**Kick-off: rotary fourth axis for small CNC machines**

Owners of small CNC routers and laser markers ask us for a way to turn round work while it is engraved or lightly milled. We will make a motor-driven rotary chuck that bolts to their table, 1,000 a year.

**Work**
- Hold round work from 3 to 75 mm across by its outside, with no gap in the range, and rings by bores of 30 to 80 mm.
- Let 19 mm bar pass right through.
- Work centres itself, with run-out of 0.1 mm at most. It is clamped by hand, with no air supply, and stays clamped with nothing left attached.

**Loads and motion**
- Cutting force up to 250 N, up to 60 mm in front of the chuck face, on work up to 40 mm across. Larger work is only engraved.
- Hold 15 N m at the chuck for short peaks.
- Full motor steps of 0.5 degrees or finer at the chuck, and 100 rpm.

**Fits**
- Table: T-slots at 45 mm pitch for M8 bolts. The axis may lie along or across them.
- Customers also own plain-back 100 mm chucks, which must fit: recess 72 mm across and 3.5 mm deep, three M8 threads on an 84 mm circle.
- The machine has one spare two-phase stepper driver, 24 to 48 V, up to 5 A a phase, and no spare inputs.
- At least 450 mm of free motor lead. A pull on it must not reach the motor.

**Limits**
- 240 x 240 mm on the table and 140 mm high, whatever the chuck's setting. Under 10 kg.
- Routine adjustment with the unit bolted down.
- Dry chips and dust, indoors. The machine's enclosure guards moving parts.

We are a general machine builder with sheet metal, welding, turning, milling and grinding. Outside suppliers do castings, forgings, mouldings, extrusions, gears, heat treatment and coatings, and we buy standard parts from stock.

# The design

**What the brief turns into**

- Cutting: 250 N on a 20 mm radius is 5 N m at the spindle.
- Holding: 15 N m for short peaks.
- Clamping: a hand gives about 25 N m on a chuck key, or 190 N at each end of a 130 mm bar.

**1. Motor beside the bearing block, not behind it**

In line, the chuck with its jaws (75 mm), flange (7), gap (14), bearing block (80) and motor (82) make 258 mm. That breaks the 240 mm limit, and the motor blocks the bar. So the motor lies beside the block, with the drive behind both. Its side stands 24 mm from the block, which leaves room to reach the table bolts and to lay the leads.

**2. Four to one, by toothed belt**

A NEMA 34 stepper holds 4.4 N m at 4.5 A, within the driver's 5 A.

- Direct drive gives 1.8 degree steps, which is too coarse.
- 3:1 gives 0.6 degrees and 13.2 N m, and fails twice.
- 4:1 gives 0.45 degrees and 17.6 N m.
- A usual 40:1 worm would need 4,000 rpm from the motor for 100 rpm at the chuck.

The belt is HTD 5M, 15 mm wide, on 60 and 15 teeth. It wraps the small pulley by 139 degrees. At 15 N m it pulls 15 / 0.0477 = 314 N. That suits peaks only: I estimate lasting limits of 10 N m for the belt and 7 N m for the motor's bearing, both above the 5 N m cut.

**3. A bar path through the bearings**

A 22 mm bore passes the 19 mm bar. Bearings of 30 mm bore (6006, sealed) leave a 4 mm wall, where 25 mm ones would leave 1.5 mm.

Their centres are 64 mm apart, and the cut acts 145.5 mm ahead of the front one. The front bearing carries 250 x 209.5 / 64 = 820 N, against a static rating of about 8 kN. The spindle's 29.4 mm neck sees 36.4 N m, or 21 MPa. Tripled for the sharp corner of its undercut, that is 63 MPa, where C45 endures about 250 MPa in rotating bending.

The pulley's key is 5 x 5. The usual 8 x 7 key for this shaft needs a keyway 4 mm deep, which would reach the bore. The smaller one leaves 1.5 mm.

A lock nut presses the pulley's hub on the rear inner ring and draws both bearings against shoulders in the block. The rear ring slides on its seat, so the nut can take out end float. The spindle's 54 mm hub enters the block's 55 mm front opening by 2 mm and shields the bearing from chips.

**4. A grip that centres itself and stays**

Collets cover too little range each, and independent jaws don't centre. A three-jaw scroll chuck does both jobs. A key turns one of three bevel pinions, 8 teeth on 30, and a spiral of 6 mm lead moves all jaws together.

At its inner radius of 19 mm the spiral climbs 6 / (2 pi x 19), or 2.9 degrees. Friction of 0.1 holds up to 5.7 degrees, so the grip stays with the key out. I estimate 10 kN of grip in all. With friction of 0.15 on 40 mm work that holds 30 N m.

One set of jaws can't cover the range. The stepped jaws take bars to 33 mm, and bores of 28.4 to 59 and 58.5 to 90 mm. With the jaws fully out, the inner step's gripping face is 29.5 mm from the axis; at 29 mm it would end at 58 mm and leave a gap of 0.5 mm before the outer step. A reverse set takes 29 to 60 and 52 to 83 mm outside. One, two or three dots pair each jaw with its slot.

**5. A light frame that lets the chuck off**

Block, foot and motor plate are aluminium 6061. The block alone is 0.77 kg. In iron it would be about 2 kg, and take the 9 kg unit past 10 kg.

The block reaches 35 mm from the axis at its sides and top. The chuck screws' heads start at 35.5 mm, so each can be turned to a free side and drawn back past the block.

The spindle is 65 mm above the table, because the opened jaws sweep a 59 mm radius. The foot's open slots take bolts 45 mm either side of the axis and 45 mm apart along it, which suits the T-slots both ways.

**6. Belt and leads handled on the table**

The motor slides 6 mm in, where it just meets the foot, to change the belt, and 8.5 mm out, to tension it. Its upper two bolts have hexagon heads, for a spanner between plate and belt. The lower two are socket screws, reached by a long key along the motor's corners.

The leads are tied to a mount on the foot, so a pull stops there. The other 525 mm are stowed as a hank between block and motor.

**Making, at 1,000 a year**

- Block, foot, motor plate: milled from bar and anodised. The bearing seats are masked.
- Spindle, C45: turned all over from a forged blank, because a 100 mm flange on a 30 mm shaft wastes bar. Seats and register are ground in one holding.
- Pulleys, 6061: turned, with milled teeth. The cutter needs room, so three of the belt flanges are separate: laser-cut from 5052 sheet, flared, and held by a rolled lip. The fourth is the small pulley's hub; milling the teeth right up to it is to be tested.
- Chuck body, C45: turned, then slots and holes milled. The slots are open at both ends for the T-slot cutter.
- Scroll, 42CrMo4: turned and milled, then nitrided, since a quench could distort the spiral.
- Pinions and jaws, 16MnCr5: turned or milled, case-hardened, then ground. Jaw noses and steps are ground last, as a set in their own chuck.
- Retaining pins, free-cutting steel, and rear cover, grey iron: turned.
- Bought: motor with leads, belt, bearings, lock nut and tab washer, key, oiler, tie mount, cable tie, chuck key, screws, nuts and washers.

**Assembly**

1. Press the oiler into the chuck body. Add jaws, greased scroll, pinions, pins and cover.
2. Press the front bearing on the spindle, then screw on the chuck.
3. Warm the block to 80 C. Its 55 mm seats grow about 0.08 mm, so the spindle and the rear bearing slide in.
4. Screw on the motor plate. Once the block is cold and fits the foot's channel, slide the foot back against the plate and screw it tight, so that the plate seats on the block alone.
5. Roll the belt flanges onto both pulleys. Fit key, large pulley, tab washer and lock nut. Set the preload, bend up the tab and tighten the screw on the key.
6. Fit tie mount, motor, small pulley and belt. Tension the belt, clamp the motor, tie the leads and stow the hank.

**Check against the brief**

| Target | Verdict |
|---|---|
| Outside grip 3 to 75 mm | met: about 1.2 to 83 mm, with a change of jaws |
| Bores 30 to 80 mm | met: 28.4 to 90 mm; the two steps overlap from 58.5 to 59 mm |
| 19 mm bar | met: 22 mm throughout |
| Run-out 0.1 mm | to be tested; the plays of scroll and register take 0.06 |
| Hand clamping that stays | met by the spiral's angle; grip force to be tested |
| 250 N cut | bearings and spindle met; belt and motor bearing life to be tested |
| 15 N m peak | motor met at rest with its full 4.5 A: 17.6 N m before losses; turning slowly, it gives about 13 N m, where the cut needs 5; belt and set screws at this peak to be tested |
| 0.5 degree steps | met: 0.45 |
| 100 rpm | to be tested, at 24 V too; the motor runs at 400 |
| T-slots and plain-back chucks | met: 9 mm slots for M8 at 45 mm pitch; register 71.98 mm across and 3 mm high for the 72 x 3.5 mm recess, three M8 screws on 84 mm |
| Driver, no inputs | met: 4.5 A, no switch or encoder |
| 450 mm lead, pull held | length met: 525 mm beyond the tie; the tie's hold on the leads to be tested |
| 240 x 240 x 140 mm | met: 213 long, 213 wide, 124 high with jaws and motor fully out |
| Under 10 kg | met: about 9 kg |
| Adjustment on the table | met by layout; tool reach to be tested |
| Dry chips and dust | bearings sealed; chips on the belt, and through the open jaw slots onto the spiral, to be tested |
| 1,000 a year | processes chosen for it; not costed |

Trade-offs I accept:

- The position is held by motor current alone, with no brake, and the user sets zero by hand.
- The belt has no guard of its own and relies on the enclosure.
- The hank covers two table slots and must be lifted out before bolting down.

Still open: the jaws have no outer stop. They wind out for changing, so the user must keep to the stated range. Turned 6 mm past it, they reach the table, so the jaws need a limit mark, which isn't in the model yet.

design.py (build123d, millimetres) builds the pieces and their assembly, and ends with product, the parts list, where each made piece names the folder of its shop programs. Its other words: bodies: what moves as one, the first standing still; joins: how the copies of a body hold; joints: a tree, each at 0 in the pose drawn; after: joints that move first; stops: copies that meet at the end of a range; couples: gears, screws, belts and cables; order: each copy with the way it comes from, and how far; show: about six seconds of the product at work; stands: false if it is held, hung or bolted down; mounted: what a wall, door or bench holds; along: threaded on before the wire is fixed; beside: lies by the product; in_place: wound, tied or threaded where it sits; yearly: how many are made in a year; spec: the ratings, loads, sizes and flows of such a product; harnesses: wires and cables with their ends, holds and runs, cut to length. Part 1 of 2:

FILE: design.py
"""Belt-driven rotary fourth axis with a 100 mm three-jaw scroll chuck."""
from math import acos, asin, atan, atan2, cos, degrees, hypot, pi, radians, sin, sqrt, tan

from build123d import *


# Frame. The spindle lies along y, and y = 0 is the face between block and motor plate.
CENTRE_HEIGHT = 65
FOOT_W, FOOT_T = 106, 20
BLOCK_W, BLOCK_L, TOP = 70, 80, 100
PLATE_END, PLATE_T, PLATE_H = 153, 8, 90
TABLE_SLOT, TABLE_BOLTS = 9, (88, 45)  # open slots for M8 table bolts
FOOT_SCREWS, PLATE_SCREWS = (32, 50), (52, 52)  # M6
M6_CLEAR, M6_HEAD_SEAT = 6.6, (11, 7)
BED_Z = FOOT_T - 1  # floor of the channel that lines the block up with the edges of the foot
TAPS = {3: (2.5, 7, 10), 5: (4.2, 8, 8), 6: (5, 15, 19), 8: (6.8, 15, 20)}  # core, thread depth, drilled depth
FIT, PLAY = 0.02, 0.05  # off the shaft: a close fit, a running fit

# Spindle on two sealed 6006 bearings. The lock nut draws them against the block's two shoulders, to a preload of about 300 N
BEARING_D, BEARING_OD, BEARING_W, RACE_D = 30, 55, 13, 38
FRONT_SEAT, REAR_SEAT, HOUSING_D = 30.01, 29.99, 54.98  # 6006 seats: k5; h5, which the nut can shift; M7
SHOULDER_D, COLLAR_D, COLLAR_L = 49, 37, 1  # the shoulders bear on the outer rings, the collars on the inner
FRONT_BEARING, REAR_BEARING = 3 - BLOCK_L, -BEARING_W  # their front faces
WAIST = [(FRONT_SEAT / 2, FRONT_BEARING + BEARING_W), (14.7, FRONT_BEARING + BEARING_W + 2), (14.7, REAR_BEARING - 3), (REAR_SEAT / 2, REAR_BEARING - 1)]
BORE, FLANGE_T = 22, 7
UNDERCUT, HUB_D, HUB_WAY, SPIGOT_H, M8_CLEAR = (29.4, 2), 54, 56, 3, 9  # the hubs of spindle and pulley shield the bearings
THREAD_PITCH, THREAD_FROM, SPINDLE_END, RELIEF_D, RELIEF_W = 1.5, 28, 37, 27.8, 3  # M30 x 1.5 for a KM6 nut
KEY_W, KEY_L, KEY_FROM, KEYWAY_FLOOR, KEYWAY_TOP = 5, 20, 3, 12.5, 17.7  # one keyway takes the key and the MB6 washer's tab; a deeper one would open the bore
LOCK_NUT, NUT_SLOT, TAB_WASHER, TABS = (45, 7), (5, 2), (38, 49, 1.25), 13  # KM6 and MB6
LOCK_SCREW_L, SET_SCREW_L = 8, 6  # M5, on the key and in the small pulley

# Stepper motor, NEMA 34
MOTOR_X, MOTOR_Z = 102, 55
MOTOR_W, MOTOR_L, MOTOR_FLANGE_T, MOTOR_SEAMS, MOTOR_WAIST = 86, 82, 10, (18, 65), 56.5
MOTOR_HOLES, MOTOR_HOLE_D, MOTOR_SPIGOT, MOTOR_SPIGOT_H = 69.6, 6.5, 73, 1.6  # NEMA 34 face
FLANGE_R, NOTCH_R, LOBE_R, SEAM, CAP_EDGE, DIMPLE, TIE_SCREW = 6, 7, 4, 0.4, 0.6, (22, 1), (24.8, 38.3)
SHAFT_D, SHAFT_L, SHAFT_FLAT, FLAT_L = 12.7, 32, 1, 25
SLACKEN, TAKE_UP = 6, 8.5  # travel of the motor in its slots; slid in, it lets the belt over the small flange
MOTOR_SLOTS = (MOTOR_X + (TAKE_UP - SLACKEN) / 2, MOTOR_Z)
SPIGOT_SEAT, PULLEY_WAY = (MOTOR_SPIGOT + 0.1, 3.5), 30  # for the NEMA 34 spigot and the small pulley, slotted to tension the belt
WASHER, LOCK_WASHER, WASHER_T = (6.4, 12), (6.1, 11.8), 1.6  # on the slots of the motor plate

# The motor's four leads, PVC for 300 V, leave its rear cap below, cross its end in a bow, and lie in a hank between block and motor.
LEADS, LEAD_WIRE, PHASE_AMPS = {"A+": "red", "A-": "green", "B+": "yellow", "B-": "blue"}, "AWG18", 4.5
BUNDLE_D, LEAD_PITCH, LAY_STEP = 5.8, 2.5, 4
OUTLET_AT, OUTLET_D, OUTLET_DEPTH, CAP_WALL, GROMMET_RIM = 72, 9, 10, 2, (12, 1)
MOUNT_W, MOUNT_H, MOUNT_T, TIE_WAY, MOUNT_SCREW_L = 10, 5, 2, (5, 2), 8  # a tie mount on the foot, between two table bolts
GAP_X = (BLOCK_W / 2 + MOTOR_X - MOTOR_W / 2) / 2
MOUNT_HOLE, TIE = (GAP_X, MOUNT_W / 2, FOOT_T), (GAP_X, -(BLOCK_L + MOUNT_W) / 2, FOOT_T + MOUNT_H + BUNDLE_D / 2)  # in the foot, and in the product
BOW_L, HANK_L = 125, 525  # before and after the tie; the bow has slack for the motor's travel in its slots
BOW = [(104, -77, 4), (106, -85, 6), (104, -88, 14), (82, -86, 29), (63, -87, 37), (57, -84, 37), (53, -60, 33)]
HANK_LOOPS = [(45, -34, 35), (40, -22, 57), (43, -25, 74), (45, -34, 75), (44, -48, 64), (45, -60, 58),
              (45, -67, 54), (38, -78, 40), (39, -75, 34), (46, -67, 34), (48, -62, 49), (45, -55, 54),
              (54, -40, 62), (56, -31, 68), (52, -31, 77), (48, -41, 79), (50, -50, 67), (50, -59, 56),
              (51, -68, 53), (51, -82, 43), (57, -89, 44), (61, -90, 50), (61, -89, 54), (50, -77, 60)]  # two loops at each end
WRAP_AT, WRAP_TILT, WRAP_R, WRAP_PITCH, WRAP_TURNS = (GAP_X, -63, 53), 30, 9, 6, 2.5  # the leads are wound round their own loops
HANK_TUCK, TUCK_WAY = [(56, -49, 66), (54, -43, 70), (49, -27, 64), (47, -16, 72)], Vector(0, 1, 2).normalized()  # the free ends are tucked through an upper loop

# Belt drive, HTD 5M
BELT_PITCH, BELT_TEETH, BELT_W, BELT_BACK, BELT_Y = 5, 81, 15, 1.7, 26.5
LARGE_TEETH, SMALL_TEETH, TEETH_W = 60, 15, 16  # 4 : 1
PITCH_LINE, GROOVE_DEPTH, GROOVE_R, TIP_R = 0.57, 2.1, 1.6, 0.4
GUIDE_T, GUIDE_FLARE, GUIDE_RIM = 1, 0.5, 2.5  # the flanges that guide the belt
LARGE_GUIDE, SMALL_GUIDE = (83, 99), (17, 27)  # bore and outside
STAKE_WALL, STAKE_LAP, STAKE_H = 1, 0.7, 0.8  # the lip that is rolled over a flange
NUT_ROOM_D, NUT_FACE, SMALL_HUB_L = 64, 28.5, 9  # the lock nut is sunk in the large pulley
TEETH_FROM, TEETH_TO = BELT_Y - TEETH_W / 2, BELT_Y + TEETH_W / 2
LOCK_SCREW_Y, HUB_SCREW_Y = KEY_FROM + KEY_L / 2, TEETH_FROM - SMALL_HUB_L / 2

# Chuck. Its z runs forward from its face, and jaw 1 lies along its x.
CHUCK_D, CHUCK_L, CHUCK_FACE, CHUCK_TURN, CHUCK_EDGE = 100, 55, -156, 58.5, 0.8
RECESS_D, RECESS_H, BOLT_CIRCLE, BOLT_ANGLE = 72, 3.5, 84, 30  # plain-back chuck 100, three M8
SLOT_W, SLOT_DEPTH, RIB_GAP, RIB_TOP, RIB_H, RIB_EDGE = 15, 20, 9, -4, 8, 0.5
CAVITY_D, CAVITY_FLOOR, CHUCK_HUB_D, SCROLL_PLAY = 70.5, -15, 38, 0.04
DOT_D, DOT_PITCH, SLOT_DOTS, JAW_DOTS = 1.6, 2.5, 38.5, 30  # one, two or three dots pair each jaw with its slot
COVER_T, COVER_CIRCLE, SKIRT_D, NOTCH_W, M3_CLEAR, M3_HEAD = 4, 31, 44.5, 9, 3.4, 6.8
OILER_D, OILER_BALL, OILER_AT = 6, 3, 20
OILER_L, OILER_GRIP, OILER_SEAT, OIL_WAY = 6, 0.03, 7, (3, 17)  # the oil way feeds the spiral and the hub
PINION_D, PINION_Z, PINION_ANGLE, PINION_TOP = 23, -34, 60, 48
SOCKET, SOCKET_R, SOCKET_DEPTH, SOCKET_MOUTH, SOCKET_TURN, SOCKET_DRILL = 8.1, 0.6, 9, 12, 30, (8.3, 11)  # for a chuck key of 8 square
CHUCK_KEY_SQUARE, CHUCK_KEY_SHANK, CHUCK_KEY_BAR = (8, 10), (14, 70), (8, 130)  # across and long
PILOT_D, PILOT_END, PINION_HEEL, GAPS_END, PINION_COLLAR = 7, 12, 35, 36.3, 38  # from the chuck's axis
RUNOUT_D, PIN_GROOVE_D, PIN_GROOVE_W = 14, 17, 4.2
QUENCH_R = 0.5  # in the grooves of the hardened pinions and jaws
PIN_D, PIN_L, PIN_HEAD_L, PIN_SLOT, PIN_AT, PIN_SUNK = 4, 26, 6, (0.8, 1.6), (42.5, 10.6), 0.5
PIN_GROOVE = (PIN_AT[0] - PIN_GROOVE_W / 2, PIN_AT[0] + PIN_GROOVE_W / 2)
FLANGE_FACE = CHUCK_FACE + CHUCK_L
HUB_END = -CHUCK_L + RECESS_H + COVER_T

# Scroll and straight bevel gears
SCROLL_D, SCROLL_BACK, SCROLL_TOE = 70, -25.5, 24
SKIRT_END = SCROLL_BACK - 2 * PLAY  # the cover's skirt holds the scroll forward
LEAD, LAND_W, SPIRAL_FLOOR, SPIRAL_ARCS = 6, 2.8, -18.5, range(7, 23)  # six arcs a turn
MODULE, SCROLL_TEETH, PINION_TEETH, BACKLASH = 2.25, 30, 8, 0.3  # the backlash comes off the scroll's teeth
ADDENDUM, CLEARANCE = 0.8 * MODULE, 0.25 * MODULE  # stub teeth
ROOT_R, TIP_EASE = 0.75, 0.2  # the scroll's teeth have round roots, and bevelled tips above their working flanks
PRESSURE_ANGLE, EASE_ANGLE = radians(32), radians(47.5)  # what cutters of 60 and 90 degrees leave along the sloping gap
GAP_TURN = 180 / PINION_TEETH - SOCKET_TURN
CONE_L = MODULE * hypot(SCROLL_TEETH, PINION_TEETH) / 2
PINION_CONE = atan(PINION_TEETH / SCROLL_TEETH)
PINION_SLOPE, SCROLL_SLOPE = [tan(PINION_CONE + atan(tip / CONE_L)) for tip in (ADDENDUM, -ADDENDUM - TIP_EASE)]  # of the tips of the teeth

# Jaws. A jaw's x runs outward from its gripping face.
JAW_OPEN, JAW_WIDEST = 6.5, 16.5  # gripping face from the axis: as set, and with a ring of 90 on the outer steps
JAW_W, JAW_NECK, JAW_BASE, JAW_TOP, JAW_END_R, JAW_EDGE = SLOT_W - PLAY, 7, -14.7, 20, 49, 0.5
NOSE_FLAT, NOSE_ANGLE, NOSE_NOTCHES, NOTCH_DEPTH = 2, 30, range(14, -11, -6), 1.3
STEPS = [(19.5, 30, 13), (35, 45, 5.5)]  # radius of the riser, radius of the raised pad, height of the tread
REVERSE_STEPS = [(13.5, 5.5), (25, 13)]  # of the reverse jaws, which grip 29 to 60 and 52 to 83: x of the riser, height of the tread
PAD_H, TREAD_EDGE, TREAD_RUNOUT = 0.5, 0.8, 2.2
SERRATIONS, SERRATION_W, SERRATION_DEPTH = (0, 2.4, 4.6), 0.8, 0.4
JAW_TEETH, FIRST_TOOTH, TOOTH_W, TOOTH_H, TOOTH_RADII = 6, 3, 3, 3.5, (36, 18)  # two teeth of each jaw still bear at the widest

UP = (Align.CENTER, Align.CENTER, Align.MIN)
DOWN = (Align.CENTER, Align.CENTER, Align.MAX)


def polar(r, angle):
    return Vector(r, 0).rotate(Axis.Z, angle)


def section(*corners):
    """Half section of a turned piece, as (radius, z)."""
    with BuildSketch(Plane.XZ) as sketch:
        Polygon(*corners, align=None)
    return sketch.sketch


def tapped(size):
    core, thread, depth = TAPS[size]
    CounterBoreHole(core / 2, size / 2, thread, depth)


def across(y):
    """A plane across the spindle, with its origin on the axis and its normal toward the chuck."""
    return Plane.XZ.offset(-y).shift_origin((0, y, CENTRE_HEIGHT))


def make_foot():
    with BuildPart() as foot:
        with BuildSketch():
            Rectangle(FOOT_W, BLOCK_L)
            with GridLocations(FOOT_W, TABLE_BOLTS[1], 2, 2):
                SlotCenterToCenter(FOOT_W - TABLE_BOLTS[0], TABLE_SLOT, mode=Mode.SUBTRACT)
        extrude(amount=FOOT_T)
        with Locations((0, 0, BED_Z)):
            Box(BLOCK_W + PLAY, BLOCK_L, FOOT_T, align=UP, mode=Mode.SUBTRACT)
        with Locations(Rot(X=180)), GridLocations(*FOOT_SCREWS, 2, 2):
            CounterBoreHole(M6_CLEAR / 2, M6_HEAD_SEAT[0] / 2, M6_HEAD_SEAT[1])
        with Locations(MOUNT_HOLE):
            tapped(3)
    return foot.part


def make_block():
    with BuildPart() as block:
        with Locations((0, -BLOCK_L / 2, BED_Z)):
            Box(BLOCK_W, BLOCK_L, TOP - BED_Z, align=UP)
        with Locations(across(-BLOCK_L)):
            CounterBoreHole(SHOULDER_D / 2, HOUSING_D / 2, BLOCK_L + FRONT_BEARING + BEARING_W)
        with Locations(-across(0)):
            Hole(HOUSING_D / 2, -REAR_BEARING)
            with GridLocations(*PLATE_SCREWS, 2, 2):
                tapped(6)
        with Locations(Pos(0, -BLOCK_L / 2, BED_Z) * Rot(X=180)), GridLocations(*FOOT_SCREWS, 2, 2):
            tapped(6)
    return block.part


def make_motor_plate():
    with BuildPart() as plate:
        with BuildSketch():
            with Locations((-BLOCK_W / 2, TOP)):
                Rectangle(PLATE_END + BLOCK_W / 2, PLATE_H, align=(Align.MIN, Align.MAX))
            with Locations((0, CENTRE_HEIGHT)):
                Circle(HUB_WAY / 2, mode=Mode.SUBTRACT)
            with Locations(MOTOR_SLOTS):
                SlotCenterToCenter(SLACKEN + TAKE_UP, PULLEY_WAY, mode=Mode.SUBTRACT)
                with GridLocations(MOTOR_HOLES, MOTOR_HOLES, 2, 2):
                    SlotCenterToCenter(SLACKEN + TAKE_UP, M6_CLEAR, mode=Mode.SUBTRACT)
        extrude(amount=PLATE_T)
        with BuildSketch(Plane.XY.offset(PLATE_T)), Locations(MOTOR_SLOTS):
            SlotCenterToCenter(SLACKEN + TAKE_UP, SPIGOT_SEAT[0])
        extrude(amount=-SPIGOT_SEAT[1], mode=Mode.SUBTRACT)
        with Locations((0, CENTRE_HEIGHT)), GridLocations(*PLATE_SCREWS, 2, 2):
            Hole(M6_CLEAR / 2)
    return plate.part


def make_spindle():
    register, front, back = (RECESS_D - FIT) / 2, FLANGE_FACE - SPIGOT_H, FLANGE_FACE + FLANGE_T
    collar, seat, relief = FRONT_BEARING - COLLAR_L, FRONT_BEARING + UNDERCUT[1], THREAD_FROM - RELIEF_W
    with BuildPart() as spindle:
        revolve(section((BORE / 2, front), (register - 0.5, front), (register, front + 0.5), (register, FLANGE_FACE), (CHUCK_D / 2, FLANGE_FACE),
                        (CHUCK_D / 2, back), (HUB_D / 2, back), (HUB_D / 2, collar), (COLLAR_D / 2, collar), (COLLAR_D / 2, FRONT_BEARING),
                        (UNDERCUT[0] / 2, FRONT_BEARING), (UNDERCUT[0] / 2, seat), (FRONT_SEAT / 2, seat), *WAIST,
                        (REAR_SEAT / 2, relief), (RELIEF_D / 2, relief), (RELIEF_D / 2, THREAD_FROM),
                        (BEARING_D / 2, THREAD_FROM), (BEARING_D / 2, SPINDLE_END - 1), (BEARING_D / 2 - 1, SPINDLE_END), (BORE / 2, SPINDLE_END)), Axis.Z)
        with PolarLocations(BOLT_CIRCLE / 2, 3, -BOLT_ANGLE):
            Hole(M8_CLEAR / 2)
        extrude(key_outline(SPINDLE_END + KEY_W), KEY_W, mode=Mode.SUBTRACT)
    return spindle.part


def key_outline(length):
    """A round-ended key, or its keyway, on the keyway's floor."""
    with BuildSketch(Plane.YZ.offset(KEYWAY_FLOOR)) as outline, Locations((0, KEY_FROM + length / 2)):
        SlotOverall(length, KEY_W, rotation=90)
    return outline.sketch


def lock_screw(r):
    return Pos(r, 0, LOCK_SCREW_Y) * Rot(Y=90)


def hub_screws(*radii):
    return [Rot(Z=90 * k) * Pos(r, 0, HUB_SCREW_Y) * Rot(Y=90) for k, r in enumerate(radii)]


def pitch_r(teeth):
    return teeth * BELT_PITCH / (2 * pi)


def pulley_pitch(teeth):
    """One groove and the land after it, as arcs (start, end, radius); a negative radius turns left."""
    r = pitch_r(teeth) - PITCH_LINE
    deep, tip = r - GROOVE_DEPTH + GROOVE_R, r - TIP_R
    half = degrees(acos((deep**2 + tip**2 - (GROOVE_R + TIP_R) ** 2) / (2 * deep * tip)))
    a, b = [(polar(tip, side) * GROOVE_R + Vector(deep * TIP_R, 0)) / (GROOVE_R + TIP_R) for side in (-half, half)]
    points = [polar(r, -half), a, Vector(r - GROOVE_DEPTH, 0), b, polar(r, half), polar(r, 360 / teeth - half)]
    return list(zip(points, points[1:], (-TIP_R, GROOVE_R, GROOVE_R, -TIP_R, -r)))


def pulley_outline(teeth):
    with BuildLine() as pitch:
        for arc in pulley_pitch(teeth):
            RadiusArc(*arc)
    return Face(Wire([place * edge for place in PolarLocations(0, teeth) for edge in pitch.edges()]))


def lip_height(seat):
    """Height of a pulley's lip before it is rolled over."""
    inner = seat / 2 - STAKE_WALL
    return STAKE_H * ((seat / 2 + STAKE_LAP) ** 2 - inner**2) / ((seat / 2) ** 2 - inner**2)


def guide_seat(seat, staked):
    """Section of the spigot for a flange and of its lip, from the end of the teeth."""
    inner, outer, top = seat / 2 - STAKE_WALL, seat / 2 + STAKE_LAP, GUIDE_T + STAKE_H
    lip = [(seat / 2, GUIDE_T), (outer, GUIDE_T), (outer, top), (inner, top)] if staked else [(r, GUIDE_T + lip_height(seat)) for r in (seat / 2, inner)]
    return Pos(Z=TEETH_TO) * section((0, 0), (seat / 2, 0), *lip, (inner, GUIDE_T), (0, GUIDE_T))


def make_large_pulley(staked=True):
    with BuildPart() as pulley:
        extrude(Pos(Z=TEETH_FROM) * pulley_outline(LARGE_TEETH), TEETH_W)
        seat = guide_seat(LARGE_GUIDE[0], staked)
        revolve([seat, seat.mirror(Plane.XY.offset(BELT_Y))], Axis.Z)
        revolve(section((0, 0), (COLLAR_D / 2, 0), (COLLAR_D / 2, COLLAR_L), (HUB_D / 2, COLLAR_L), (HUB_D / 2, TEETH_FROM), (0, TEETH_FROM)), Axis.Z)
        with Locations((0, 0, SPINDLE_END)):
            CounterBoreHole(BEARING_D / 2, NUT_ROOM_D / 2, SPINDLE_END - NUT_FACE)
        Box(KEYWAY_TOP, KEY_W, NUT_FACE, align=(Align.MIN, Align.CENTER, Align.MIN), mode=Mode.SUBTRACT)
        with Locations(lock_screw(HUB_D / 2)):
            Hole(2.5, HUB_D / 2)
    return pulley.part


def make_small_pulley(staked=True):
    with BuildPart() as pulley:
        extrude(Pos(Z=TEETH_FROM) * pulley_outline(SMALL_TEETH), TEETH_W)
        revolve(guide_seat(SMALL_GUIDE[0], staked), Axis.Z)
        with Locations((0, 0, TEETH_FROM)):
            Cylinder(SMALL_GUIDE[1] / 2, SMALL_HUB_L, align=DOWN)
            Hole(SHAFT_D / 2)
        with Locations(*hub_screws(*[SMALL_GUIDE[1] / 2] * 2)):
            Hole(2.5, SMALL_GUIDE[1] / 2)
    return pulley.part


def guide_face(bore, outside):
    """The side of a pulley flange that faces the belt, as (radius, z)."""
    return [(bore / 2 + 0.1, 0), (outside / 2 - GUIDE_RIM, 0), (outside / 2, GUIDE_FLARE)]


def make_pulley_flange(bore, outside):
    face = guide_face(bore, outside)
    with BuildPart() as flange:
        revolve(section(*face, *[(r, z + GUIDE_T) for r, z in reversed(face)]), Axis.Z)
    return flange.part


def dots(number, first):
    return [(first + DOT_PITCH * k, 0) for k in range(number)]


def dot():
    Cone(0, DOT_D / 2, DOT_D / 2, align=DOWN, mode=Mode.SUBTRACT)


def make_chuck_body():
    r, e, hub = CHUCK_D / 2, CHUCK_EDGE, (CHUCK_HUB_D - SCROLL_PLAY) / 2
    with BuildPart() as body:
        revolve(section((BORE / 2 + e, 0), (r - e, 0), (r, -e), (r, -CHUCK_L), (RECESS_D / 2, -CHUCK_L), (RECESS_D / 2, RECESS_H - CHUCK_L),
                        (CAVITY_D / 2, RECESS_H - CHUCK_L), (CAVITY_D / 2, CAVITY_FLOOR), (hub, CAVITY_FLOOR),
                        (hub, HUB_END), (BORE / 2, HUB_END), (BORE / 2, -e)), Axis.Z)
        with BuildSketch(*[Plane.YZ.rotated((0, 0, 120 * k)) for k in range(3)]) as slot:
            Rectangle(SLOT_W, SLOT_DEPTH, align=(Align.CENTER, Align.MAX))
            with Locations((0, RIB_TOP - RIB_H / 2)), GridLocations(SLOT_W, 0, 2, 1):
                Rectangle(SLOT_W - RIB_GAP, RIB_H, mode=Mode.SUBTRACT)
            chamfer([v for v in slot.vertices() if abs(v.X) < RIB_GAP / 2 + PLAY], RIB_EDGE)
        extrude(amount=r, mode=Mode.SUBTRACT)
        with Locations(*[place * Pos(Z=-SLOT_DEPTH) for place in SLOT_MARKS]):
            dot()
        with Locations(*[place * Pos(Z=r) for place in PINIONS]):
            CounterBoreHole(PILOT_D / 2, PINION_D / 2, r - SCROLL_TOE, r - BORE / 4)
        with Locations(*PINS):
            CounterBoreHole(TAPS[5][0] / 2, 2.5, TAPS[5][1], PIN_SUNK + PIN_L)
        with Locations(*CHUCK_BOLTS):
            tapped(8)
        with Locations(*COVER_SCREWS):
            tapped(3)
        with Locations(OILER):
            CounterBoreHole(OIL_WAY[0] / 2, OILER_D / 2, OILER_SEAT, OIL_WAY[1])
    return body.part


def spiral(off, arcs=SPIRAL_ARCS):
    """The spiral land's centre line, moved outward by off: tangent arcs about the corners of a hexagon, as (start, end, radius)."""
    step, path = LEAD / 6, []
    for k in arcs:
        centre, r = polar(step, 60 * k + 120), JAW_OPEN + FIRST_TOOTH + LEAD / 2 + step * (k + 0.5) + off
        path.append((centre + polar(r, 60 * k), centre + polar(r, 60 * k + 60), r))
    return path


def on_back_cone(gap, cone):
    """Sets a tooth gap, drawn about its pitch point, on a bevel gear whose apex is the origin."""
    return Rot(Y=degrees(cone)) * Pos(Z=CONE_L) * gap.face().outer_wire()


def tapered(gap):
    return Solid.make_loft([gap.scale(s, about=(0, 0, 0)) for s in (0.6, 1.1)], ruled=True)


def scroll_gap():
    """The scroll is nearly a crown wheel, so its flanks are flat."""
    depth = (pi * MODULE / 2 + BACKLASH) / 2 / tan(PRESSURE_ANGLE)
    half = (depth + ADDENDUM) * tan(PRESSURE_ANGLE)
    flank = [(ADDENDUM, half), (ADDENDUM + 2 * TIP_EASE, half + 2 * TIP_EASE * tan(EASE_ANGLE))]
    with BuildSketch() as gap:
        Polygon((-depth, 0), *[(x, -y) for x, y in flank], *reversed(flank), align=None)
    return on_back_cone(gap, pi / 2 - PINION_CONE)


def pinion_gap():
    """Involute flanks and a round root."""
    r = CONE_L * tan(PINION_CONE)
    base, top, involute = r * cos(PRESSURE_ANGLE), r + ADDENDUM + CLEARANCE, lambda a: tan(a) - a
    half = pi * MODULE / 4 / r - involute(PRESSURE_ANGLE)
    radii = [base + (top - base) * (k / 5) ** 2 for k in range(6)]
    flank = [polar(q, degrees(half + involute(acos(base / q)))) - Vector(r, 0) for q in radii]
    with BuildSketch() as gap:
        with BuildLine():
            Spline(flank)
            mirror(about=Plane.XZ)
            ThreePointArc(flank[0], (r - top, 0), (flank[0].X, -flank[0].Y))
            ThreePointArc(flank[-1], (top - r, 0), (flank[-1].X, -flank[-1].Y))
        make_face()
    return on_back_cone(gap, PINION_CONE)


def scroll_tip(r):
    return PINION_Z + r * SCROLL_SLOPE


def make_scroll():
    bore, r, gap = CHUCK_HUB_D / 2, SCROLL_D / 2, tapered(scroll_gap())
    gap = gap.fillet(ROOT_R, gap.edges().sort_by(SortBy.LENGTH)[-5:].sort_by(Axis.Z)[-1:])
    with BuildPart() as scroll:
        revolve(section((bore, SPIRAL_FLOOR), (r, SPIRAL_FLOOR), (r, scroll_tip(r)), (SCROLL_TOE, scroll_tip(SCROLL_TOE)), (SCROLL_TOE, SCROLL_BACK), (bore, SCROLL_BACK)), Axis.Z)
        with Locations((0, 0, PINION_Z)), PolarLocations(0, SCROLL_TEETH):
            add(gap, mode=Mode.SUBTRACT)
        inner, outer = spiral(-LAND_W / 2), spiral(LAND_W / 2)
        with BuildSketch(Plane.XY.offset(SPIRAL_FLOOR)):
            with BuildLine():
                for start, end, radius in inner + outer:
                    RadiusArc(start, end, -radius)
                Line(inner[0][0], outer[0][0])
                Line(inner[-1][1], outer[-1][1])
            make_face()
            Circle(r, mode=Mode.INTERSECT)
            Circle(bore, mode=Mode.SUBTRACT)
        extrude(amount=CAVITY_FLOOR - PLAY - SPIRAL_FLOOR)
    return scroll.part


def make_pinion():
    r, pilot, (inner, outer) = (PINION_D - PLAY) / 2, (PILOT_D - PLAY) / 2, PIN_GROOVE
    with BuildSketch(Plane.XZ) as shank:
        Polygon((0, PILOT_END), (pilot - 0.5, PILOT_END), (pilot, PILOT_END + 0.5), (pilot, GAPS_END), (RUNOUT_D / 2, GAPS_END),
                (RUNOUT_D / 2, PINION_COLLAR), (r, PINION_COLLAR), (r, inner), (PIN_GROOVE_D / 2, inner), (PIN_GROOVE_D / 2, outer), (r, outer),
                (r, PINION_TOP - 1), (r - 1, PINION_TOP), (0, PINION_TOP), align=None)
        fillet([v for v in shank.vertices() if v.Y > GAPS_END + PLAY and pilot < v.X <= PIN_GROOVE_D / 2], QUENCH_R)
    with BuildPart() as pinion:
        revolve(section((0, SCROLL_TOE), (SCROLL_TOE * PINION_SLOPE, SCROLL_TOE), (PINION_HEEL * PINION_SLOPE, PINION_HEEL),
                        (RUNOUT_D / 2, PINION_HEEL), (RUNOUT_D / 2, GAPS_END), (0, GAPS_END)), Axis.Z)
        with PolarLocations(0, PINION_TEETH, GAP_TURN):
            add(tapered(pinion_gap()), mode=Mode.SUBTRACT)
        revolve(shank.sketch, Axis.Z)
        with Locations((0, 0, PINION_TOP)):
            CounterSinkHole(SOCKET_DRILL[0] / 2, SOCKET_MOUTH / 2, SOCKET_DRILL[1], 120)
        with BuildSketch(Plane.XY.offset(PINION_TOP)):
            RectangleRounded(SOCKET, SOCKET, SOCKET_R)
        extrude(amount=-SOCKET_DEPTH, mode=Mode.SUBTRACT)
    return pinion.part


def make_retaining_pin():
    with BuildPart() as pin:
        revolve(section((0, 0), (2, 0), (2.5, -0.5), (2.5, 0.5 - PIN_HEAD_L), (PIN_D / 2, -PIN_HEAD_L), (PIN_D / 2, 0.5 - PIN_L), (PIN_D / 2 - 0.5, -PIN_L), (0, -PIN_L)), Axis.Z)
        Box(10, *PIN_SLOT, align=DOWN, mode=Mode.SUBTRACT)
    return pin.part


def make_cover():
    r, inside, back, end = SCROLL_D / 2, CHUCK_HUB_D / 2 + 0.1, HUB_END - COVER_T, SKIRT_END
    with BuildPart() as cover:
        revolve(section((BORE / 2, back), (r, back), (r, HUB_END), (SKIRT_D / 2, HUB_END), (SKIRT_D / 2, end), (inside, end), (inside, HUB_END), (BORE / 2, HUB_END)), Axis.Z)
        with Locations((0, 0, PINION_Z - NOTCH_W / 2)), PolarLocations(CHUCK_HUB_D / 2, 3, PINION_ANGLE):
            Box(NOTCH_W, NOTCH_W, CHUCK_L, align=UP, mode=Mode.SUBTRACT)
        with Locations(*[place * Pos(Z=COVER_T) for place in COVER_SCREWS]):
            CounterSinkHole(M3_CLEAR / 2, M3_HEAD / 2, COVER_T, 90)
    return cover.part


def jaw_outline(stock=0):
    """A jaw seen from the front: the bevelled nose, the sides and the round end."""
    half = JAW_W / 2 + stock
    bevel = (half - NOSE_FLAT / 2) * tan(radians(NOSE_ANGLE)) - stock
    with BuildSketch() as outline:
        Polygon((-stock, NOSE_FLAT / 2), (-stock, -NOSE_FLAT / 2), (bevel, -half), (JAW_END_R, -half), (JAW_END_R, half), (bevel, half), align=None)
        with Locations((-JAW_OPEN, 0)):
            Circle(JAW_END_R, mode=Mode.INTERSECT)
    return outline.sketch


def jaw_tooth(number, k):
    """The hollow flank fits the spiral's outer turn and the round one its inner turn; each jaw is a third of a lead further on."""
    x = FIRST_TOOTH + LEAD * (k + (number - 1) / 3)
    hollow, crown = TOOTH_RADII
    with BuildSketch() as tooth:
        with Locations((x + TOOTH_W / 2 - crown, LEAD / (2 * pi))):
            Circle(crown)
        with Locations((x - TOOTH_W / 2 - hollow, LEAD / (2 * pi))):
            Circle(hollow, mode=Mode.SUBTRACT)
        Rectangle(2 * JAW_END_R, JAW_W + 1, mode=Mode.INTERSECT)
    return tooth.sketch


def tread_start(riser):
    return sqrt(riser**2 - (JAW_W / 2) ** 2) - JAW_OPEN + TREAD_RUNOUT


def jaw_blank(number):
    """What both sets of jaws share: guide grooves, nose, teeth and dots."""
    with BuildPart() as jaw:
        extrude(Pos(Z=JAW_BASE) * jaw_outline(), JAW_TOP - JAW_BASE)
        with BuildSketch(Plane.YZ), Locations((0, RIB_TOP - RIB_H / 2)), GridLocations(JAW_W, 0, 2, 1):
            RectangleRounded(JAW_W - JAW_NECK, RIB_H + PLAY, QUENCH_R)
        extrude(amount=JAW_END_R, mode=Mode.SUBTRACT)
        with BuildSketch(Plane.XZ), Locations(*[(0, z) for z in NOSE_NOTCHES]):
            Polygon((NOTCH_DEPTH, 0), (0, NOTCH_DEPTH * sqrt(3)), (0, -NOTCH_DEPTH * sqrt(3)), align=None)
        extrude(amount=JAW_W, both=True, mode=Mode.SUBTRACT)
        with BuildSketch(Plane.XY.offset(JAW_BASE)):
            add([jaw_tooth(number, k) for k in range(JAW_TEETH)])
            add(jaw_outline(), mode=Mode.INTERSECT)
        extrude(amount=-TOOTH_H)
        with Locations(Pos(0, JAW_NECK / 2, RIB_TOP - RIB_H / 2) * Rot(X=-90)), Locations(*dots(number, JAW_DOTS)):
            dot()
    return jaw.part


def make_jaw(number):
    with BuildPart() as jaw:
        add(jaw_blank(number))
        for riser, pad, z in STEPS:
            with BuildSketch(Plane.XZ.shift_origin((-JAW_OPEN, 0, z))):
                Polygon((riser, 0), (pad, 0), (pad, -PAD_H), (CHUCK_D, -PAD_H), (CHUCK_D, JAW_TOP), (riser, JAW_TOP), align=None)
                with Locations(*[(riser, up) for up in SERRATIONS]):
                    Rectangle(2 * SERRATION_DEPTH, SERRATION_W, align=(Align.CENTER, Align.MIN))
            revolve(axis=Axis((-JAW_OPEN, 0, 0), (0, 0, 1)), mode=Mode.SUBTRACT)
        chamfer(jaw.faces().sort_by(Axis.Z)[-1].edges(), JAW_EDGE)
        for (riser, pad, z), r in zip(STEPS, (STEPS[1][0], JAW_END_R)):
            chamfer([e for e in jaw.edges().filter_by(GeomType.CIRCLE) if abs(e.radius - r) + abs(e.center().Z - z + PAD_H) < 0.01], JAW_EDGE)
        for riser, pad, z in STEPS:
            with BuildSketch(Plane.XY.offset(z + 0.2)), Locations((tread_start(riser) - TREAD_EDGE, 0)), GridLocations(0, JAW_W, 1, 2):
                SlotOverall(JAW_END_R, 2 * TREAD_EDGE + 0.4, align=(Align.MIN, Align.CENTER))
            extrude(amount=-TREAD_EDGE - 0.15, taper=45, mode=Mode.SUBTRACT)
    return jaw.part


def make_reverse_jaw(number):
    with BuildPart() as jaw:
        add(jaw_blank(number))
        for riser, z in REVERSE_STEPS:
            with BuildSketch(Plane.XZ.shift_origin((riser, 0, z))):
                Rectangle(JAW_END_R, JAW_TOP, align=(Align.MAX, Align.MIN))
                with Locations(*[(0, up) for up in SERRATIONS]):
                    Rectangle(2 * SERRATION_DEPTH, SERRATION_W, align=(Align.CENTER, Align.MIN))
            extrude(amount=JAW_W, both=True, mode=Mode.SUBTRACT)
        chamfer(jaw.faces().sort_by(Axis.Z)[-1].edges(), JAW_EDGE)
    return jaw.part


# Bought parts
def make_motor():
    with BuildPart() as motor:
        with BuildSketch() as waist:
            Rectangle(MOTOR_W, MOTOR_WAIST)
            Rectangle(MOTOR_WAIST, MOTOR_W)
            fillet(waist.vertices().sort_by_distance((0, 0))[:4], NOTCH_R)
            fillet(waist.vertices().sort_by_distance((0, 0))[-8:], LOBE_R)
        extrude(amount=MOTOR_L)
        fillet(motor.edges().group_by(Axis.Z)[-1], CAP_EDGE)
        with BuildSketch(*[Plane.XY.offset(z) for z in MOTOR_SEAMS]):
            Circle(MOTOR_W)
            add(offset(waist.sketch, -SEAM, mode=Mode.PRIVATE), mode=Mode.SUBTRACT)
        extrude(amount=SEAM, mode=Mode.SUBTRACT)
        with BuildSketch():
            RectangleRounded(MOTOR_W, MOTOR_W, FLANGE_R)
            with GridLocations(MOTOR_HOLES, MOTOR_HOLES, 2, 2):
                Circle(MOTOR_HOLE_D / 2, mode=Mode.SUBTRACT)
        extrude(amount=MOTOR_FLANGE_T)
        Cylinder(MOTOR_SPIGOT / 2, MOTOR_SPIGOT_H, align=DOWN)
        Hole(SHAFT_D / 2 + FIT, MOTOR_SEAMS[1])
        with Locations((0, 0, MOTOR_L)):
            Hole(DIMPLE[0] / 2, DIMPLE[1])
            with PolarLocations(0, 4), Locations((-TIE_SCREW[0], TIE_SCREW[1])):
                CounterSinkHole(1.7, 2.2, 2.5, 90)
        with Locations(OUTLET):
            Hole(OUTLET_D / 2, CAP_WALL)
            with Locations((0, 0, -CAP_WALL)):
                Cylinder(GROMMET_RIM[0] / 2, OUTLET_DEPTH - CAP_WALL, align=DOWN, mode=Mode.SUBTRACT)
    return motor.part


def make_grommet():
    rim, lip = GROMMET_RIM
    with BuildPart() as grommet:
        Cylinder(OUTLET_D / 2, CAP_WALL)
        with Locations((0, 0, CAP_WALL / 2), (0, 0, -CAP_WALL / 2 - lip)):
            Cylinder(rim / 2, lip, align=UP)
        Hole(BUNDLE_D / 2)
        rings = grommet.edges().group_by(Axis.Z)
        fillet(rings[0] + rings[-1], lip / 2)
    return grommet.part


def make_tie_mount():
    with BuildPart() as mount:
        with BuildSketch():
            Circle(MOUNT_W / 2)
            Rectangle(MOUNT_W, MOUNT_W / 2, align=(Align.CENTER, Align.MAX))
            Circle(M3_CLEAR / 2, mode=Mode.SUBTRACT)
        extrude(amount=MOUNT_T)
        with Locations((0, -MOUNT_W)):
            Box(MOUNT_W, MOUNT_W, MOUNT_H, align=UP)
            fillet(mount.edges().group_by(Axis.Z)[-1], 1)
            with Locations((0, 0, MOUNT_H / 2)):
                Box(MOUNT_W, *TIE_WAY, mode=Mode.SUBTRACT)
    return mount.part


def make_motor_shaft():
    with BuildPart() as shaft:
        with Locations((0, 0, SHAFT_L)):
            Cylinder((SHAFT_D - FIT) / 2, SHAFT_L + MOTOR_SEAMS[1] - PLAY, align=DOWN)
            with Locations((SHAFT_D - SHAFT_FLAT, 0)):
                Box(SHAFT_D, SHAFT_D, FLAT_L, align=DOWN, mode=Mode.SUBTRACT)
    return shaft.part


CENTRES = hypot(MOTOR_X, CENTRE_HEIGHT - MOTOR_Z)
BELT_SLOPE = degrees(atan2(MOTOR_Z - CENTRE_HEIGHT, MOTOR_X))
PULLEY_TURN = CHUCK_TURN - BELT_SLOPE
BELT_LEAN = asin((pitch_r(LARGE_TEETH) - pitch_r(SMALL_TEETH)) / CENTRES)


def belt_face(off):
    """What the belt encloses, off from its pitch line."""
    large, small, leave = pitch_r(LARGE_TEETH) + off, pitch_r(SMALL_TEETH) + off, 90 - degrees(BELT_LEAN)
    with BuildSketch() as face:
        with BuildLine():
            a = CenterArc((0, 0), large, leave, 360 - 2 * leave)
            b = CenterArc((CENTRES, 0), small, -leave, 2 * leave)
            Line(a @ 1, b @ 0)
            Line(b @ 1, a @ 0)
        make_face()
    return face.face()


def make_belt():
    with BuildPart() as belt:
        with BuildSketch():
            add(belt_face(BELT_BACK - PITCH_LINE))
            add(belt_face(-PITCH_LINE), mode=Mode.SUBTRACT)
            cord = belt_face(0).outer_wire()
            first = cord.param_at_point(polar(-pitch_r(LARGE_TEETH), PULLEY_TURN))
            spots = [(first + k / BELT_TEETH) % 1 for k in range(BELT_TEETH)]
            with Locations(*[Location(cord @ t, Vector(1, 0).get_signed_angle(cord % t, Vector(0, 0, 1))) * Pos(Y=PITCH_LINE + 0.5) for t in spots]):
                Circle(GROOVE_R - 0.1)  # an HTD tooth
        extrude(amount=BELT_W / 2, both=True)
    return belt.part


def make_ring(bore, outside, width):
    with BuildPart() as ring:
        Cylinder(outside / 2, width, align=UP)
        Hole(bore / 2)
    return ring.part


def make_lock_washer():
    with BuildPart() as washer:
        add(make_ring(*LOCK_WASHER, WASHER_T))
        Box(LOCK_WASHER[1], 0.6, 2 * WASHER_T, align=(Align.MIN, Align.CENTER, Align.CENTER), mode=Mode.SUBTRACT)
    return washer.part


def make_socket(part, af, z, depth):
    with BuildPart() as screw:
        add(part)
        with BuildSketch(Plane.XY.offset(z)):
            RegularPolygon(af / 2, 6, major_radius=False)
        extrude(amount=-depth, mode=Mode.SUBTRACT)
    return screw.part


def make_cap_screw(d, length):
    head, af, r = {6: 10, 8: 13}[d] / 2, {6: 5, 8: 6}[d], d / 2
    return make_socket(revolve(section((0, d), (head - 0.5, d), (head, d - 0.5), (head, 0), (r, 0), (r, 0.6 - length), (r - 0.6, -length), (0, -length)), Axis.Z), af, d, 0.55 * d)


def make_countersunk_screw(length):
    return make_socket(revolve(section((0, 0), (3.36, 0), (1.5, -1.86), (1.5, -length), (0, -length)), Axis.Z), 2, 0, 1.1)


def make_button_screw(length):
    return make_socket(revolve(section((0, 1.65), (1.3, 1.65), (2.6, 0.65), (2.85, 0.25), (2.85, 0), (1.5, 0), (1.5, -length), (0, -length)), Axis.Z), 2, 1.65, 1.1)


def make_set_screw(length):
    return make_socket(revolve(section((0, 0), (2.5, 0), (2.5, 0.6 - length), (1.9, -length), (0, -length)), Axis.Z), 2.5, 0, 2.3)


def make_hexagon(bore, height):
    with BuildPart() as hexagon:
        with BuildSketch():
            RegularPolygon(5, 6, major_radius=False)
        extrude(amount=height)
        revolve(section((bore / 2, 0), (5, 0), (6, 0.6), (6, height - 0.6), (5, height), (bore / 2, height)), Axis.Z, mode=Mode.INTERSECT)
    return hexagon.part


def make_bolt(length):
    with BuildPart() as bolt:
        add(make_hexagon(0, 4))
        revolve(section((0, 0), (3, 0), (3, 0.6 - length), (2.4, -length), (0, -length)), Axis.Z)
    return bolt.part


def make_lock_nut():
    r, height = LOCK_NUT[0] / 2, LOCK_NUT[1]
    with BuildPart() as nut:
        revolve(section((BEARING_D / 2, 0), (TAB_WASHER[0] / 2, 0), (r, 2), (r, height), (BEARING_D / 2, height)), Axis.Z)
        with PolarLocations(r, 4):
            Box(2 * NUT_SLOT[1], NUT_SLOT[0], height, align=UP, mode=Mode.SUBTRACT)
    return nut.part


def make_tab_washer():
    """The inner tab lies in the keyway, and one outer tab is bent up into a slot of the nut."""
    (ring, outside, t), wide, bend = TAB_WASHER, KEY_W - 0.2, LOCK_NUT[0] / 2 - NUT_SLOT[1] + 0.1
    with BuildPart() as washer:
        with BuildSketch():
            Circle(ring / 2)
            with Locations(*PolarLocations(0, TABS).locations[1:]):
                Rectangle(outside / 2, wide, align=(Align.MIN, Align.CENTER))
            Circle(BEARING_D / 2 + 0.1, mode=Mode.SUBTRACT)
            with Locations((KEYWAY_FLOOR + 0.1, 0)):
                Rectangle(bend - KEYWAY_FLOOR, wide, align=(Align.MIN, Align.CENTER))
        extrude(amount=t)
        with Locations((bend + t / 2, 0)):
            Box(t, wide, KEY_W, align=UP)
    return washer.part


def make_chuck_key():
    (square, nose), (shank, length), (bar, span) = CHUCK_KEY_SQUARE, CHUCK_KEY_SHANK, CHUCK_KEY_BAR
    with BuildPart() as key:
        Cylinder(shank / 2, length, align=UP)
        chamfer(key.edges().filter_by(GeomType.CIRCLE), 1)
        with BuildSketch():
            RectangleRounded(square, square, SOCKET_R)
        extrude(amount=-nose)
        with Locations((0, 0, length - bar)):
            Cylinder(bar / 2, span, rotation=(0, 90, 0))
    return key.part


def make_oiler():
    with BuildPart() as oiler:
        Cylinder((OILER_D + OILER_GRIP) / 2, OILER_L, align=DOWN)
        Hole(1.2)
        with Locations((0, 0, -OILER_BALL / 3)):
            Sphere(OILER_BALL / 2, mode=Mode.SUBTRACT)
    return oiler.part


# Places in the chuck
JAWS = [Rot(Z=120 * k) * Pos(X=JAW_OPEN) for k in range(3)]
PINIONS = [Rot(Z=PINION_ANGLE + 120 * k) * Pos(Z=PINION_Z) * Rot(Y=90) for k in range(3)]
PINS = [Rot(Z=PINION_ANGLE + 120 * k) * Pos(*PIN_AT, -CHUCK_L) * Rot(X=180) for k in range(3)]
CHUCK_BOLTS = [Rot(Z=BOLT_ANGLE + 120 * k) * Pos(BOLT_CIRCLE / 2, 0, -CHUCK_L) * Rot(X=180) for k in range(3)]
COVER_SCREWS = [Rot(Z=120 * k) * Pos(COVER_CIRCLE / 2, 0, HUB_END) * Rot(X=180) for k in range(3)]
OILER = Rot(Z=PINION_ANGLE) * Pos(X=OILER_AT)
SLOT_MARKS = [Rot(Z=120 * k) * Pos(*spot) for k in range(3) for spot in dots(k + 1, SLOT_DOTS)]

# Places in the product
CHUCK = across(CHUCK_FACE).location * Rot(Z=CHUCK_TURN)
SPINDLE = across(0).location * Rot(Z=CHUCK_TURN) * Rot(X=180)
MOTOR = Pos(MOTOR_X, 0, MOTOR_Z) * Rot(X=90)
OUTLET = Pos(0, -MOTOR_W / 2, OUTLET_AT) * Rot(X=90)  # in the motor
GROMMET = MOTOR * OUTLET * Pos(Z=-CAP_WALL / 2)
TIE_MOUNT = Pos(Y=-BLOCK_L / 2) * Pos(MOUNT_HOLE)
MOTOR_EARS = [MOTOR * place * Pos(Z=MOTOR_FLANGE_T) for place in GridLocations(MOTOR_HOLES, MOTOR_HOLES, 2, 2)]
MOTOR_WASHERS = [place * Pos(Z=-MOTOR_FLANGE_T - PLATE_T) * Rot(X=180) for place in MOTOR_EARS]
MOTOR_BACKS = [place * Pos(Z=2 * WASHER_T) for place in MOTOR_WASHERS]
BELT = across(BELT_Y).location * Rot(Z=BELT_SLOPE)
SHAFT = BELT * Pos(CENTRES, 0, BELT_Y) * Rot(Z=180 + PULLEY_TURN * LARGE_TEETH / SMALL_TEETH) * Rot(X=180)
BEARINGS = [SPINDLE * Pos(Z=y) for y in (FRONT_BEARING, REAR_BEARING)]
SPARES = [Pos(50 * k - 15, 65, JAW_W / 2) * Rot(X=90) for k in range(3)]
CHUCK_KEY = Pos(56, 105, CHUCK_KEY_SHANK[0] / 2) * Rot(X=-90) * Rot(Z=degrees(asin((CHUCK_KEY_SHANK[0] - CHUCK_KEY_BAR[0]) / CHUCK_KEY_BAR[1])))


def grid(across_x, across_y):
    return GridLocations(across_x, across_y, 2, 2).locations

if __name__ == "__main__":
    pinion, pin, nut, large_flange = make_pinion(), make_retaining_pin(), make_hexagon(6, 5.2), make_pulley_flange(*LARGE_GUIDE)
    assembly = Compound(children=[
        Pos(Y=-BLOCK_L / 2) * make_foot(),  # Foot-1
        make_block(),  # Bearing block-1
        Pos(Y=PLATE_T) * Rot(X=90) * make_motor_plate(),  # Motor plate-1
        *[Pos(0, -BLOCK_L / 2, M6_HEAD_SEAT[1]) * place * Rot(X=180) * make_cap_screw(6, 25) for place in grid(*FOOT_SCREWS)],  # Foot screw
        *[across(PLATE_T).location * place * Rot(X=180) * make_cap_screw(6, 20) for place in grid(*PLATE_SCREWS)],  # Plate screw
        *[place * make_ring(RACE_D + 2 * FIT, BEARING_OD, BEARING_W) for place in BEARINGS],  # Outer ring
        *[place * make_ring(BEARING_D, RACE_D, BEARING_W) for place in BEARINGS],  # Inner ring
        SPINDLE * make_spindle(),  # Spindle-1
        SPINDLE * extrude(key_outline(KEY_L), KEY_W),  # Parallel key-1
        SPINDLE * make_large_pulley(),  # Large pulley-1
        *[SPINDLE * place * large_flange for place in (Pos(Z=TEETH_FROM) * Rot(X=180), Pos(Z=TEETH_TO))],  # Large flange
        SPINDLE * Pos(Z=NUT_FACE) * make_tab_washer(),  # Tab washer-1
        SPINDLE * Pos(Z=NUT_FACE + TAB_WASHER[2]) * make_lock_nut(),  # Lock nut-1
        SPINDLE * lock_screw(KEYWAY_FLOOR + KEY_W + LOCK_SCREW_L) * make_set_screw(LOCK_SCREW_L),  # Lock screw-1
        MOTOR * make_motor(),  # Motor-1
        SHAFT * make_motor_shaft(),  # Motor shaft-1
        GROMMET * make_grommet(),  # Grommet-1
        TIE_MOUNT * make_tie_mount(),  # Tie mount-1
        TIE_MOUNT * Pos(Z=MOUNT_T) * make_button_screw(MOUNT_SCREW_L),  # Mount screw-1
        *[place * make_ring(*WASHER, WASHER_T) for place in MOTOR_WASHERS],  # Washer
        *[place * Pos(Z=WASHER_T) * make_lock_washer() for place in MOTOR_WASHERS],  # Lock washer
        *[place * make_bolt(30) for place in MOTOR_BACKS[1::2]],  # Motor bolt
        *[place * make_cap_screw(6, 30) for place in MOTOR_EARS[::2]],  # Motor screw
        *[place * nut for place in MOTOR_EARS[1::2] + MOTOR_BACKS[::2]],  # Motor nut
        SHAFT * make_small_pulley(),  # Small pulley-1
        SHAFT * Pos(Z=TEETH_TO) * make_pulley_flange(*SMALL_GUIDE),  # Small flange-1
        *[SHAFT * place * make_set_screw(SET_SCREW_L) for place in hub_screws(SHAFT_D / 2 - SHAFT_FLAT + SET_SCREW_L, (SHAFT_D - FIT) / 2 + SET_SCREW_L)],  # Set screw
        BELT * make_belt(),  # Belt-1
        CHUCK * make_chuck_body(),  # Chuck body-1
        CHUCK * make_scroll(),  # Scroll-1
        *[CHUCK * place * Rot(Z=SOCKET_TURN) * pinion for place in PINIONS],  # Pinion
        *[CHUCK * place * Pos(Z=-PIN_SUNK) * pin for place in PINS],  # Retaining pin
        CHUCK * JAWS[0] * make_jaw(1),  # Jaw one-1
        CHUCK * JAWS[1] * make_jaw(2),  # Jaw two-1
        CHUCK * JAWS[2] * make_jaw(3),  # Jaw three-1
        CHUCK * make_cover(),  # Cover-1
        *[CHUCK * place * Pos(Z=COVER_T - 0.04) * make_countersunk_screw(10) for place in COVER_SCREWS],  # Cover screw
        *[CHUCK * place * Pos(Z=FLANGE_T) * make_cap_screw(8, 20) for place in CHUCK_BOLTS],  # Chuck screw
        CHUCK * OILER * make_oiler(),  # Oiler-1
        CHUCK * OILER * Pos(Z=-OILER_BALL / 3) * Sphere(OILER_BALL / 2),  # Oiler ball-1
        SPARES[0] * make_reverse_jaw(1),  # Reverse jaw one-1
        SPARES[1] * make_reverse_jaw(2),  # Reverse jaw two-1
        SPARES[2] * make_reverse_jaw(3),  # Reverse jaw three-1
        CHUCK_KEY * make_chuck_key(),  # Chuck key-1
    ])


def copies(name, count):
    return [f"{name}-{k + 1}" for k in range(count)]


def made(name, material, finish, **more):
    return {name: {"folder": name.lower().replace(" ", "_"), "material": material, "finish": finish, **more}}


def thread(male, d, pitch, start, end):
    return [{"male": male, "d": d, "pitch": pitch, "from": [0, 0, start], "to": [0, 0, end]}]


def way(place):
    """The z axis of a place."""
    return Plane(place).z_dir


def hinge(name, on, place, **more):
    return {"name": name, "type": "hinge", "on": on, "moves": name, "at": place.position, "axis": way(place), **more}


def put(names, source, travel):
    return {"put": names if isinstance(names, list) else [names], "from": source, "travel": travel}


def spaced(curve):
    steps = round(curve.length / LAY_STEP)
    return [curve @ (k / steps) for k in range(steps + 1)]


def dressed(points, start, end):
    """The smooth way of the leads between two holds, which set their first and last direction."""
    return spaced(Spline(points, tangents=[start, end], tangent_scalars=[1, 1]))[2:-2]


ALUMINIUM, STEEL, CASE_STEEL, BLACK = "aluminium 6061-T6", "steel C45", "case-hardening steel 16MnCr5", "blackened steel"
STEPPER = "stepper motor NEMA 34, 82 long, 4.5 A, 4.4 Nm, bipolar, with four leads"
JAW_NAMES = ["Jaw one", "Jaw two", "Jaw three"]
ACCESSORIES = ["Reverse jaw one-1", "Reverse jaw two-1", "Reverse jaw three-1", "Chuck key-1"]
JAW_WAYS = [Plane(CHUCK * place).x_dir for place in JAWS]
FRONT, REAR = [0, -1, 0], [0, 1, 0]
WRAP = Pos(WRAP_AT) * Rot(X=WRAP_TILT - 90) * Rot(Z=180) * Helix(WRAP_PITCH, WRAP_PITCH * WRAP_TURNS, WRAP_R, lefthand=True)
HANK = [TIE, *HANK_LOOPS, *spaced(WRAP), *HANK_TUCK]
KEY_RATIO = PINION_TEETH / SCROLL_TEETH
JAW_TRAVEL = [NOSE_FLAT / 2 * tan(radians(NOSE_ANGLE)) - JAW_OPEN, JAW_WIDEST - JAW_OPEN]
SCROLL_RANGE = [-360 * mm / LEAD for mm in reversed(JAW_TRAVEL)]
KEY_RANGE = [-angle / KEY_RATIO for angle in reversed(SCROLL_RANGE)]

product = {
    "name": "Rotary fourth axis with 100 mm chuck",
    "yearly": 1000,
    "pieces": {
        **made("Foot", ALUMINIUM, "aluminium"),
        **made("Bearing block", ALUMINIUM, "aluminium"),
        **made("Motor plate", ALUMINIUM, "aluminium"),
        **made("Spindle", STEEL, "steel", threads=thread(True, BEARING_D, THREAD_PITCH, THREAD_FROM, SPINDLE_END)),
        **made("Large pulley", ALUMINIUM, "aluminium", set=True),
        **made("Small pulley", ALUMINIUM, "aluminium", set=True),
        **made("Large flange", "aluminium 5052-H32", "aluminium"),
        **made("Small flange", "aluminium 5052-H32", "aluminium"),
        **made("Chuck body", STEEL, "steel", threads=[{"male": False, "d": 5, "pitch": 0.8, "from": p.position, "to": (p * Pos(Z=-TAPS[5][1])).position} for p in PINS]),
        **made("Scroll", "alloy steel 42CrMo4", "steel"),
        **made("Pinion", CASE_STEEL, "steel"),
        **made("Retaining pin", "free-cutting steel 11SMnPb30", BLACK, threads=thread(True, 5, 0.8, 0, -PIN_HEAD_L)),
        **made("Jaw one", CASE_STEEL, "steel"),
        **made("Jaw two", CASE_STEEL, "steel"),
        **made("Jaw three", CASE_STEEL, "steel"),
        **made("Reverse jaw one", CASE_STEEL, "steel"),
        **made("Reverse jaw two", CASE_STEEL, "steel"),
        **made("Reverse jaw three", CASE_STEEL, "steel"),
        **made("Cover", "cast iron", "cast iron"),
        "Motor": {"bought": STEPPER, "finish": "black paint", "grams": 2400},
        "Motor shaft": {"bought": STEPPER, "finish": "steel", "grams": 100},
        "Grommet": {"bought": STEPPER, "finish": "black rubber", "material": "rubber NBR", "grams": 0.3},
        "Tie mount": {"bought": "screw-down cable tie mount 20 x 10 x 5, for M3", "finish": "black plastic", "material": "PA6", "grams": 1},
        "Mount screw": {"bought": "ISO7380 M3x8", "finish": BLACK},
        "Belt": {"bought": "timing belt HTD 405-5M-15", "finish": "black rubber", "material": "rubber CR", "grams": 25},
        "Oiler": {"bought": "press-in ball oiler 6 x 6", "finish": "brass", "grams": 1},
        "Oiler ball": {"bought": "press-in ball oiler 6 x 6", "finish": "steel", "grams": 0.1},
        "Outer ring": {"bought": "BEARING 6006", "type": "6006-2RS"},
        "Inner ring": {"bought": "BEARING 6006", "type": "6006-2RS"},
        "Parallel key": {"bought": "parallel key DIN 6885 A 5 x 5 x 20", "finish": "steel", "material": STEEL, "grams": 4},
        "Tab washer": {"bought": "tab washer DIN 5406 MB6", "finish": "steel", "material": "steel DC01", "grams": 8},
        "Lock nut": {"bought": "lock nut DIN 981 KM6, M30 x 1.5", "finish": "steel", "material": STEEL, "grams": 43, "threads": thread(False, BEARING_D, THREAD_PITCH, 0, LOCK_NUT[1])},
        "Chuck key": {"bought": "lathe chuck key, 8 square, with T-handle", "finish": BLACK, "material": "alloy steel 42CrMo4", "grams": 135},
        "Foot screw": {"bought": "ISO4762 M6x25", "finish": BLACK},
        "Plate screw": {"bought": "ISO4762 M6x20", "finish": BLACK},
        # The upper pair have hexagon heads, for a spanner between plate and belt; the lower pair go in from the motor's side,
        # where a long hex key reaches them along its corners, so that the belt is tensioned with the axis on its table
        "Motor bolt": {"bought": "ISO4017 M6x30", "finish": BLACK},
        "Motor screw": {"bought": "ISO4762 M6x30", "finish": BLACK},
        "Washer": {"bought": "ISO7089 M6", "finish": "zinc steel"},
